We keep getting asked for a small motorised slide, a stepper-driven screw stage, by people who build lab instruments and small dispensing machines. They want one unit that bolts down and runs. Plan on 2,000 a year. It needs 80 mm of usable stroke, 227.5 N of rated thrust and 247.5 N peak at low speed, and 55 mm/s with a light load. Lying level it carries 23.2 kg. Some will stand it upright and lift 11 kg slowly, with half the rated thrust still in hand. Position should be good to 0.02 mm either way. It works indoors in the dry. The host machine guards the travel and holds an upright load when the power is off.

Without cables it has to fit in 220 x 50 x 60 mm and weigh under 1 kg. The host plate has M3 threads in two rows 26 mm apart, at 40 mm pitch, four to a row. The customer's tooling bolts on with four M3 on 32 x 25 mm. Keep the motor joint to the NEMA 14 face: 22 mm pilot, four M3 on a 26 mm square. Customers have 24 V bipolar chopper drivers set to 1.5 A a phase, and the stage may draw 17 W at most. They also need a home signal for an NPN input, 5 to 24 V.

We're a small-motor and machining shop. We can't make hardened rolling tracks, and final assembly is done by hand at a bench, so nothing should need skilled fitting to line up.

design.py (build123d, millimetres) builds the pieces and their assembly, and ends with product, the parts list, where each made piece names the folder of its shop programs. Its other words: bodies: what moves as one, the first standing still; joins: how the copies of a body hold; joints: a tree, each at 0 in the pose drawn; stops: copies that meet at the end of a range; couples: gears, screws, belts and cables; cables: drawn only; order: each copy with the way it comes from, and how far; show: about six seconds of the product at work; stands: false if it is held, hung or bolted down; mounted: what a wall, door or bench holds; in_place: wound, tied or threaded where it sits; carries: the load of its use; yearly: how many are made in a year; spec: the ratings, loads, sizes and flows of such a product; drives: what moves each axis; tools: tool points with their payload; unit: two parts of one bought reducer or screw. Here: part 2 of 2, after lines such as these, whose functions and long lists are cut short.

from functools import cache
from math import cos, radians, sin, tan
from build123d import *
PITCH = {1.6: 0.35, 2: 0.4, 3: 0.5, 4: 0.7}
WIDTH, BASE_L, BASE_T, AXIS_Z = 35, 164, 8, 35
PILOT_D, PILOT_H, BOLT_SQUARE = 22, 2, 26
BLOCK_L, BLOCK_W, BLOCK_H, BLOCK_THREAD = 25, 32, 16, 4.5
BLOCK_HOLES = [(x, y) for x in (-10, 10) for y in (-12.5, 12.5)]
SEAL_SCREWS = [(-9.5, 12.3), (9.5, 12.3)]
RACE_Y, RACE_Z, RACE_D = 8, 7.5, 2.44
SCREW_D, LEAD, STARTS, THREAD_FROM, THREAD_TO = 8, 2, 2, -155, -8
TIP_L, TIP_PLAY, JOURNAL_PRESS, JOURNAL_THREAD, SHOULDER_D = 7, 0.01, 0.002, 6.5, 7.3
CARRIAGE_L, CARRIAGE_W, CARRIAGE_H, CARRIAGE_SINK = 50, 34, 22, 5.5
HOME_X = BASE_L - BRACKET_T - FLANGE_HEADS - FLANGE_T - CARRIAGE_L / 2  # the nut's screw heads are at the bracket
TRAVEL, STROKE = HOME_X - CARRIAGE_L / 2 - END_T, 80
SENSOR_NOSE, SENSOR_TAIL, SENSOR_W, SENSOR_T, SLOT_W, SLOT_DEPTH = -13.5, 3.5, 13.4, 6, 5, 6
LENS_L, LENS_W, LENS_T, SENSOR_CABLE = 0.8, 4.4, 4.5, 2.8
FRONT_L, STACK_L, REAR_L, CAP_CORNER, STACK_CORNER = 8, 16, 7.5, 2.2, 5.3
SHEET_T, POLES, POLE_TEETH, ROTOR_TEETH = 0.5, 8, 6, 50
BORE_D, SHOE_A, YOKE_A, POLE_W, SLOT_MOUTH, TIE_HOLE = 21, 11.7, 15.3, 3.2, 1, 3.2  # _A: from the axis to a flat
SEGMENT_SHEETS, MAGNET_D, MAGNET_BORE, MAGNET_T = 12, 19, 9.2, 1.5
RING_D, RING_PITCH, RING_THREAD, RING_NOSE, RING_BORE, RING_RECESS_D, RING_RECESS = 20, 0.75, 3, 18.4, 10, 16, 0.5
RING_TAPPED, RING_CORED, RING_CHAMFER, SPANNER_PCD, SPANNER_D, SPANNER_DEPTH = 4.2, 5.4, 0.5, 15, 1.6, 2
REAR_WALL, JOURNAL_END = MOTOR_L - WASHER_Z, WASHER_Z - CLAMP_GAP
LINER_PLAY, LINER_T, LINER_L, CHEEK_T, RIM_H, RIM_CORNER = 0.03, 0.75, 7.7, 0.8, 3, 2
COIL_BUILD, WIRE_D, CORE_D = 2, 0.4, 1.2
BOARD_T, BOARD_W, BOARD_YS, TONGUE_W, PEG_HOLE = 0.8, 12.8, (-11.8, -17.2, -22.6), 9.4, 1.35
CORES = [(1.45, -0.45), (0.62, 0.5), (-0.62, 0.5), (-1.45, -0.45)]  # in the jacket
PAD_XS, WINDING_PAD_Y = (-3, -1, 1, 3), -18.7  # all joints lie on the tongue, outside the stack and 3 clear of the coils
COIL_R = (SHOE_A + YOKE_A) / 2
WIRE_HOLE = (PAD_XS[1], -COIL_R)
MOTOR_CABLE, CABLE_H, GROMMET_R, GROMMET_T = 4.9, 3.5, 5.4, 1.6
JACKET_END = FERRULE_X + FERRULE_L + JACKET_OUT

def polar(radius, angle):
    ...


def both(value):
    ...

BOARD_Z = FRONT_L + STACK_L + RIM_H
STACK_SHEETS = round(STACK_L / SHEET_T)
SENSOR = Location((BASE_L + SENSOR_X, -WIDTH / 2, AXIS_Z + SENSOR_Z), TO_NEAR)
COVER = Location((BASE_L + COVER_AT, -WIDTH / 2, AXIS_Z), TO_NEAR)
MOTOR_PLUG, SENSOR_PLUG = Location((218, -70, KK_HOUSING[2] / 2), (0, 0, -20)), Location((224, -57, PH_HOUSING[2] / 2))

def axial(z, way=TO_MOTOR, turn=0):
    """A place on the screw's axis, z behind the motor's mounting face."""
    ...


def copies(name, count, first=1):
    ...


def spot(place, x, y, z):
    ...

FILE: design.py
def cable(d, finish, *points):
    return {"d": d, "finish": finish, "through": [["frame", *p] if isinstance(p[0], list) else ["frame", p] for p in points]}


def female(d, start, end):
    return {"male": False, "d": d, "pitch": PITCH[d], "from": start, "to": end}


def made(folder, material, finish, **more):
    return {"folder": folder, "material": material, "finish": finish, **more}


def put(what, way, travel, **more):
    return {"put": [what] if isinstance(what, str) else what, "from": way, "travel": travel, **more}


COIL_TOP = FRONT_L + STACK_L + CHEEK_T + COIL_BUILD


def winding_wire(*points):
    return cable(WIRE_D, "copper", *[spot(axial(COIL_TOP), *p) for p in points])


def coil_link(start, radius):
    """From the side of one coil, over its neighbour, to the next coil of the phase."""
    return winding_wire(*[(*polar(radius, start - a), z) for a, z in ((17, -0.7), (30, 0), (45, 0.5), (60, 0), (73, -0.7))])


def coil_lead(pad, *way):
    """From a pad on the tongue, along the board's rear face, and down to the coil at the last point."""
    x, top = PAD_XS[pad], BOARD_Z + BOARD_T - COIL_TOP
    over = [(x, -WIDTH / 2), (x, -YOKE_A), *way[:-1]]
    return winding_wire((x, WINDING_PAD_Y, top), *[(*p, top + 0.75 * WIRE_D) for p in over], (*way[-1], 0))


def over_coils(*angles):
    return [polar(COIL_R, a) for a in angles]


REAR, FRONT, ABOVE, BELOW, NEAR = [1, 0, 0], [-1, 0, 0], [0, 0, 1], [0, 0, -1], [0, -1, 0]
STATOR, ROTOR = copies("Stator lamination", STACK_SHEETS), copies("Rotor lamination", 2 * SEGMENT_SHEETS)
PACKS = {"front pack": ROTOR[:SEGMENT_SHEETS], "rear pack": ROTOR[SEGMENT_SHEETS:]}
BLOCK_PARTS = ["Guide block-1", *copies("Return cap", 2), *copies("End seal", 2), *copies("Seal screw", 4), *copies("Ball retainer", 2), *copies("Guide balls", 2)]
NUT_PARTS = ["Ball nut-1", *copies("Deflector", 2 * STARTS), "Nut balls-1"]
GUIDE = "miniature linear guide, size 15, rail 138 with one block"
BALL_SCREW = "ball screw 8 x 2, two starts, C7, ground ends, with flanged end-deflector nut of 2.75 x 2 turns, Ca 1.6 kN"
PHOTO_SENSOR = "slotted photo sensor, NPN, 5 to 24 V, 15 mA, with cable"
ANODISED, ALLOY = "#1d1f26 anodised aluminium", "aluminium 6061-T6"
CORE_STEEL = "electrical steel M400-50A"  # the strip comes with its C5 insulating coat

product = {
    "name": "Ball screw linear stage, NEMA 14, 80 mm stroke",
    "yearly": 2000,
    "pieces": {
        "Base": made("base", ALLOY, ANODISED),
        "End plate": made("end_plate", ALLOY, ANODISED),
        "Motor bracket": made("motor_bracket", ALLOY, ANODISED),
        "Carriage": made("carriage", ALLOY, ANODISED),
        "Flag": made("flag", "steel C45", "blackened steel"),  # bent soft, then hardened and tempered
        "Front cap": made("front_cap", "aluminium A380", "#1d1f24 paint",
                          threads=[{"male": False, "d": RING_D, "pitch": RING_PITCH, "from": [0, 0, -PILOT_H], "to": [0, 0, RING_TAPPED - PILOT_H]}]),
        "Rear cap": made("rear_cap", "aluminium A380", "#1d1f24 paint"),
        "Preload ring": made("preload_ring", "free-cutting steel 11SMnPb30", "blackened steel",
                             threads=[{"male": True, "d": RING_D, "pitch": RING_PITCH, "from": [0, 0, 0], "to": [0, 0, RING_THREAD]}]),
        "Stator lamination": made("stator_lamination", CORE_STEEL, "#38383c paint"),
        "Rotor lamination": made("rotor_lamination", CORE_STEEL, "steel"),
        "Front insulator": made("front_insulator", "PA6", "#ece8dc plastic"),
        "Rear insulator": made("rear_insulator", "PA6", "#ece8dc plastic", set=True),
        "Lead board": made("lead_board", "FR4", "green plastic"),
        "Rotor sleeve": made("rotor_sleeve", "brass C360", "brass"),
        "End washer": made("end_washer", "free-cutting steel 11SMnPb30", "blackened steel"),
        "Cable cover": made("cable_cover", "PA6-GF30", "#26272c plastic"),
        "Grommet": made("grommet", "rubber NBR", "black rubber"),
        "Coil": {"bought": "enamelled copper wire 0.355, grade 1, class B, 25 turns, 1.5 A", "material": "copper", "finish": "copper", "grams": 1},
        "Magnet": {"bought": "NdFeB ring magnet N38SH 19 x 9.2 x 1.5, axial", "finish": "nickel", "grams": 2.4},
        "Rail": {"bought": GUIDE, "material": "stainless steel 420", "finish": "stainless steel", "grams": 146},
        "Guide block": {"bought": GUIDE, "material": "stainless steel 420", "finish": "stainless steel", "grams": 44,
                        "threads": [*[female(3, [x, y, BLOCK_H], [x, y, BLOCK_H - BLOCK_THREAD]) for x, y in BLOCK_HOLES],
                                    *[female(1.6, [e * BLOCK_L / 2, y, z], [e * (BLOCK_L / 2 - BLOCK_THREAD), y, z]) for e in both(1) for y, z in SEAL_SCREWS]]},
        "Return cap": {"bought": GUIDE, "material": "acetal (POM)", "finish": "black plastic", "grams": 2.5},
        "End seal": {"bought": GUIDE, "material": "rubber NBR", "finish": "black rubber", "grams": 0.5},
        "Seal screw": {"bought": GUIDE, "material": "stainless steel 304", "finish": "stainless steel", "grams": 0.2,
                       "threads": [{"male": True, "d": 1.6, "pitch": PITCH[1.6], "from": [0, 0, 0], "to": [0, 0, -12]}]},
        "Ball retainer": {"bought": GUIDE, "material": "acetal (POM)", "finish": "black plastic", "grams": 0.5},
        "Guide balls": {"bought": GUIDE, "material": "bearing steel 100Cr6", "finish": "chrome", "grams": 1.4},
        "Ball screw": {"bought": BALL_SCREW, "material": "hardened shaft steel", "finish": "stainless steel", "grams": 64,
                       "threads": [female(3, [0, 0, JOURNAL_END], [0, 0, JOURNAL_END - JOURNAL_THREAD])]},
        "Ball nut": {"bought": BALL_SCREW, "material": "case-hardening steel 16MnCr5", "finish": "steel", "grams": 20},
        "Deflector": {"bought": BALL_SCREW, "material": "acetal (POM)", "finish": "white plastic", "grams": 0.03},
        "Nut balls": {"bought": BALL_SCREW, "material": "bearing steel 100Cr6", "finish": "chrome", "grams": 0.42},
        "Rotor bearing inner": {"bought": "BEARING 626"},
        "Rotor bearing outer": {"bought": "BEARING 626"},
        "Tip bearing inner": {"bought": "BEARING 696"},
        "Tip bearing outer": {"bought": "BEARING 696"},
        "Home sensor": {"bought": PHOTO_SENSOR, "material": "PBT-GF30", "finish": "#222327 plastic", "grams": 10},
        "Indicator lens": {"bought": PHOTO_SENSOR, "material": "PC", "finish": "#b0222a plastic", "grams": 0.1},
        "Plug": {"bought": "keyed plug, KK 254 crimp housing, 4 way, 3 A at 24 V DC", "material": "PA6", "finish": "black plastic", "grams": 0.8},
        "Sensor plug": {"bought": "keyed plug, JST PH crimp housing PHR-3, 3 way, 2 A at 24 V DC", "material": "PA6", "finish": "white plastic", "grams": 0.2},
        "Ferrule": {"bought": "hexagon crimp ferrule for a 5 mm jacket", "material": "brass C260", "finish": "brass", "grams": 0.35},
        "Dowel": {"bought": "ISO2338 3x8"},
        "Foot screw": {"bought": "ISO4762 M4x10", "finish": "blackened steel"},
        "Rail screw": {"bought": "ISO4762 M3x12", "finish": "blackened steel"},
        "Mounting screw": {"bought": "ISO4762 M3x12", "finish": "blackened steel"},
        "Carriage screw": {"bought": "ISO4762 M3x20", "finish": "blackened steel"},
        "Flange screw": {"bought": "ISO4762 M3x10", "finish": "stainless steel"},
        "End screw": {"bought": "ISO10642 M3x8", "finish": "blackened steel"},
        "Tie screw": {"bought": "ISO7045 M3x25"},
        "Sensor screw": {"bought": "ISO7045 M3x12", "finish": "blackened steel"},
        "Flag screw": {"bought": "ISO7045 M2x5", "finish": "blackened steel"},
        "Cover screw": {"bought": "ISO7045 M2x6", "finish": "blackened steel"},
    },
    "bodies": {
        "frame": ["Base-1"],
        "carriage": ["Carriage-1", *BLOCK_PARTS, *NUT_PARTS, "Flag-1", *copies("Flag screw", 2), *copies("Carriage screw", 4), *copies("Flange screw", 4)],
        "spindle": ["Ball screw-1", "Rotor sleeve-1", *ROTOR, "Magnet-1", *copies("Rotor bearing inner", 2), "Tip bearing inner-1",
                    "End washer-1", "End screw-1"],
    },
    "joins": [
        *[[pin, "Base-1", "press"] for pin in copies("Dowel", 4)],
        ["Tip bearing outer-1", "End plate-1", "press"],
        *[[a, b, "press"] for stack in (STATOR, *PACKS.values()) for a, b in zip(stack, stack[1:])],  # pegs in pits
        *[[c, end, "tie"] for c in copies("Coil", POLES) for end in ("Front insulator-1", "Rear insulator-1")],
        ["Rear insulator-1", "Lead board-1", "stake"],
        *[[sheet, "Rotor sleeve-1", "glue"] for sheet in ROTOR],  # epoxy, cured with both keys against the same flank
        *[["Magnet-1", sheet, "glue"] for sheet in ROTOR[SEGMENT_SHEETS - 1:SEGMENT_SHEETS + 1]],
        *[[part, "Ball screw-1", "press"] for part in ("Rotor sleeve-1", *copies("Rotor bearing inner", 2))],  # light fits that centre; the end screw holds
        ["End screw-1", "Ball screw-1", "glue"],  # threadlocker, which the other screws get too
        ["Preload ring-1", "Front cap-1", "glue"],  # wicking threadlocker, once the ring is set
    ],
    "joints": [
        {"name": "travel", "type": "slide", "on": "frame", "moves": "carriage", "at": [HOME_X, 0, BASE_T + RACE_Z], "axis": [1, 0, 0], "range": [-TRAVEL, 0]},
        {"name": "rotor", "type": "hinge", "on": "frame", "moves": "spindle", "at": [BASE_L + FRONT_L + STACK_L / 2, 0, AXIS_Z], "axis": [1, 0, 0]},
    ],
    "stops": [{"joint": "travel", "at": 0, "between": ["Flange screw-1", "Motor bracket-1"]},
              {"joint": "travel", "at": -TRAVEL, "between": ["Carriage-1", "End plate-1"]}],
    "couples": [{"follows": "rotor", "drive": "travel", "ratio": -360 / LEAD, "between": ["Ball screw-1", "Ball nut-1"], "unit": True}],
    # 0.14 N m on a 2 mm lead at 90% gives 396 N standing. The thrusts hold at low speed, the top speed at light thrust
    # There is no brake and no guard: the host machine holds an upright load and covers the travel
    "drives": [{"joint": "travel", "by": [STATOR[8], ROTOR[5]], "rated": 227.5, "peak": 247.5, "speed": 55, "brake": False}],
    # The payload is that of a level stage, where the guide bears it; upright, half the thrust is kept in hand and it lifts 11 kg
    "tools": [{"on": "Carriage-1", "at": [HOME_X, 0, AXIS_Z + CARRIAGE_H / 2], "payload_kg": 23.2}],
    # Supply rails; driver, controller and stop button are in the user's cabinet:
    #   24 V supply -> 3 A fuse -> stop button -> bipolar chopper driver, 1.5 A a phase -> Plug-1 (3 A) -> motor cable, 4 x 0.25 mm2
    #     -> lead board J1 (1 A+ red, 2 A- red/white, 3 B+ green, 4 B- green/white) -> J2 -> phases A and B, four coils each, wound alternately, 1 ohm
    #   5 to 24 V, 15 mA from the controller -> Sensor plug-1 -> sensor cable (1 brown +, 2 blue 0 V, 3 black NPN to the home input; white is cut back)
    # Both cables are 500 long and drawn short
    "cables": [
        cable(MOTOR_CABLE, "black rubber", [spot(COVER, JACKET_END, 0, CABLE_H), FRONT], [spot(COVER, -GROMMET_T, 0, CABLE_H), FRONT],
              [170.8, -25.5, 32.3], [167.2, -36, 27.8], [171.3, -49, 20], [180.5, -56, 14.3], [195.3, -62, 7], [spot(MOTOR_PLUG, 0, 0, 0), list(MOTOR_PLUG.x_axis.direction)]),
        cable(SENSOR_CABLE, "black rubber", [spot(SENSOR, SENSOR_TAIL + 1, 0, SENSOR_T / 2), REAR],
              [168.7, -23, 35.5], [171.7, -31, 36.6], [176, -41, 35], [182.6, -48.6, 29.2], [193.2, -54.4, 18.7], [207, -57, 7.5], [spot(SENSOR_PLUG, 0, 0, 0), REAR]),
        *[cable(CORE_D, colour, [spot(COVER, JACKET_END, y, CABLE_H + z), REAR], [spot(axial(BOARD_Z), x, -WIDTH / 2 - CABLE_H, 0), REAR])
          for x, (y, z), colour in zip(PAD_XS, CORES, ("red plastic", "green plastic", "#a8dcb0 plastic", "pink plastic"))],
        coil_lead(0, *over_coils(240, 225)), *[coil_link(a, COIL_R - WIRE_D) for a in (225, 135, 45)], coil_lead(3, *over_coils(300, 315)),  # phase A
        coil_lead(1, WIRE_HOLE, WIRE_HOLE), *[coil_link(a, COIL_R + WIRE_D) for a in (270, 180, 90)], coil_lead(2, *over_coils(290, 315, 340, 360)),  # phase B
    ],
    # The strip comes insulated. Sheets are counted to height within 0.25 and pressed solid on a mandrel; grinding and painting are done on the whole stack
    "order": [
        {"group": "stator", "steps": [
            {"put": [STATOR[0]]},
            *[put(sheet, REAR, 5) for sheet in STATOR[1:]],
            put("Front insulator-1", FRONT, 12),
            put("Rear insulator-1", REAR, 12),
            {"put": copies("Coil", POLES), "in_place": "wound"},
            put("Lead board-1", REAR, 5)]},
        *[{"group": name, "steps": [{"put": [pack[0]]}, *[put(sheet, REAR, 5) for sheet in pack[1:]]]} for name, pack in PACKS.items()],
        {"group": "rotor", "steps": [
            {"put": ["Rotor sleeve-1"]},
            *[put(part, REAR, 18) for part in ("@front pack", "Magnet-1", "@rear pack")]]},  # the magnet is magnetised in the closed motor
        {"group": "slide", "steps": [{"put": ["Carriage-1"]}, put(NUT_PARTS, REAR, 15), put(copies("Flange screw", 4), REAR, 12)]},
        {"group": "end", "steps": [{"put": ["End plate-1"]}, put(["Tip bearing inner-1", "Tip bearing outer-1"], REAR, 10)]},
        {"group": "drive", "steps": [
            {"put": ["Ball screw-1"]},
            put(["Rotor bearing inner-1", "Rotor bearing outer-1"], REAR, 32),
            put("@rotor", REAR, 26),
            put(["Rotor bearing inner-2", "Rotor bearing outer-2"], REAR, 10),
            put("End washer-1", REAR, 5),
            put("End screw-1", REAR, 10),  # 1 N m: 1.4 kN, which holds 3.5 times the stall thrust and 9 times the motor's torque
            put("Rear cap-1", REAR, 12),
            put("@stator", FRONT, 195),
            put("Front cap-1", FRONT, 175),
            put(copies("Tie screw", 4), REAR, 30),  # 0.6 N m, like the mounting screws: 1 kN, where the shortest thread strips at 2.8 kN
            put("Preload ring-1", FRONT, 170),  # set warm, after the clamped stack has settled, to 0.35 N m dry: 85 N (130 cold), so neither bearing lifts off at rated thrust
            put("Grommet-1", NEAR, 10),  # grommet and ferrule are on the cable before it is soldered, and come with the stator
            put("Ferrule-1", NEAR, 10),
            put("Cable cover-1", NEAR, 12),
            put(copies("Cover screw", 2), NEAR, 15),
            put("Motor bracket-1", FRONT, 165),
            put(copies("Mounting screw", 4), FRONT, 22),
            put("@slide", FRONT, 148, lead=LEAD, at=[0, 0, AXIS_Z]),  # the slide is held and the screw is turned into it, pushing out the transfer sleeve
            put("@end", FRONT, 12)]},
        {"put": ["Base-1"]},
        put("Rail-1", ABOVE, 10),
        put(copies("Rail screw", 4), ABOVE, 20),  # tightened for good, with the rail pressed against the base's shoulder
        put(BLOCK_PARTS, FRONT, 132),
        put(copies("Dowel", 4), ABOVE, 8),
        put("@drive", ABOVE, 20),
        put(copies("Foot screw", 4), BELOW, 18),
        put(copies("Carriage screw", 4), ABOVE, 28),  # the nut centres itself at the end plate, where a key has 82 of room to tighten the flange screws
        put("Flag-1", NEAR, 10),
        put(copies("Flag screw", 2), NEAR, 10),  # set in its slot to switch 1 to 2 before the stop
        put(["Home sensor-1", "Indicator lens-1"], NEAR, 12),
        put(copies("Sensor screw", 2), NEAR, 15),
        put(["Plug-1", "Sensor plug-1"], ABOVE, 10),  # crimped on the cables' ends
    ],
    "show": [{"move": {"travel": -1}, "seconds": 0.4}, {"move": {"travel": -1 - STROKE}, "seconds": 2}, {"move": {"travel": -1 - STROKE * 3 / 4}, "seconds": 0.8},
             {"move": {"travel": -1 - STROKE / 2}, "seconds": 0.8}, {"move": {"travel": -1 - STROKE / 4}, "seconds": 0.8}, {"move": {"travel": 0}, "seconds": 1.2}],
    "carries": [{"on": ["Carriage-1"], "newtons": 227.5}],
    "stands": False,
    "mounted": ["Base-1"],
    "spec": {
        "grams": 830,
        "volts": 24,
        "watts": 17,  # at most: 4.5 of heat in the winding, and under 12.5 of work at the carriage
        "mates": [["Motor bracket-1", "NEMA 14"]],
        "loads": [{"on": "Carriage-1", "newtons": 247.5, "way": [1, 0, 0], "at": [HOME_X, 0, AXIS_Z + CARRIAGE_H / 2]}],
    },
}
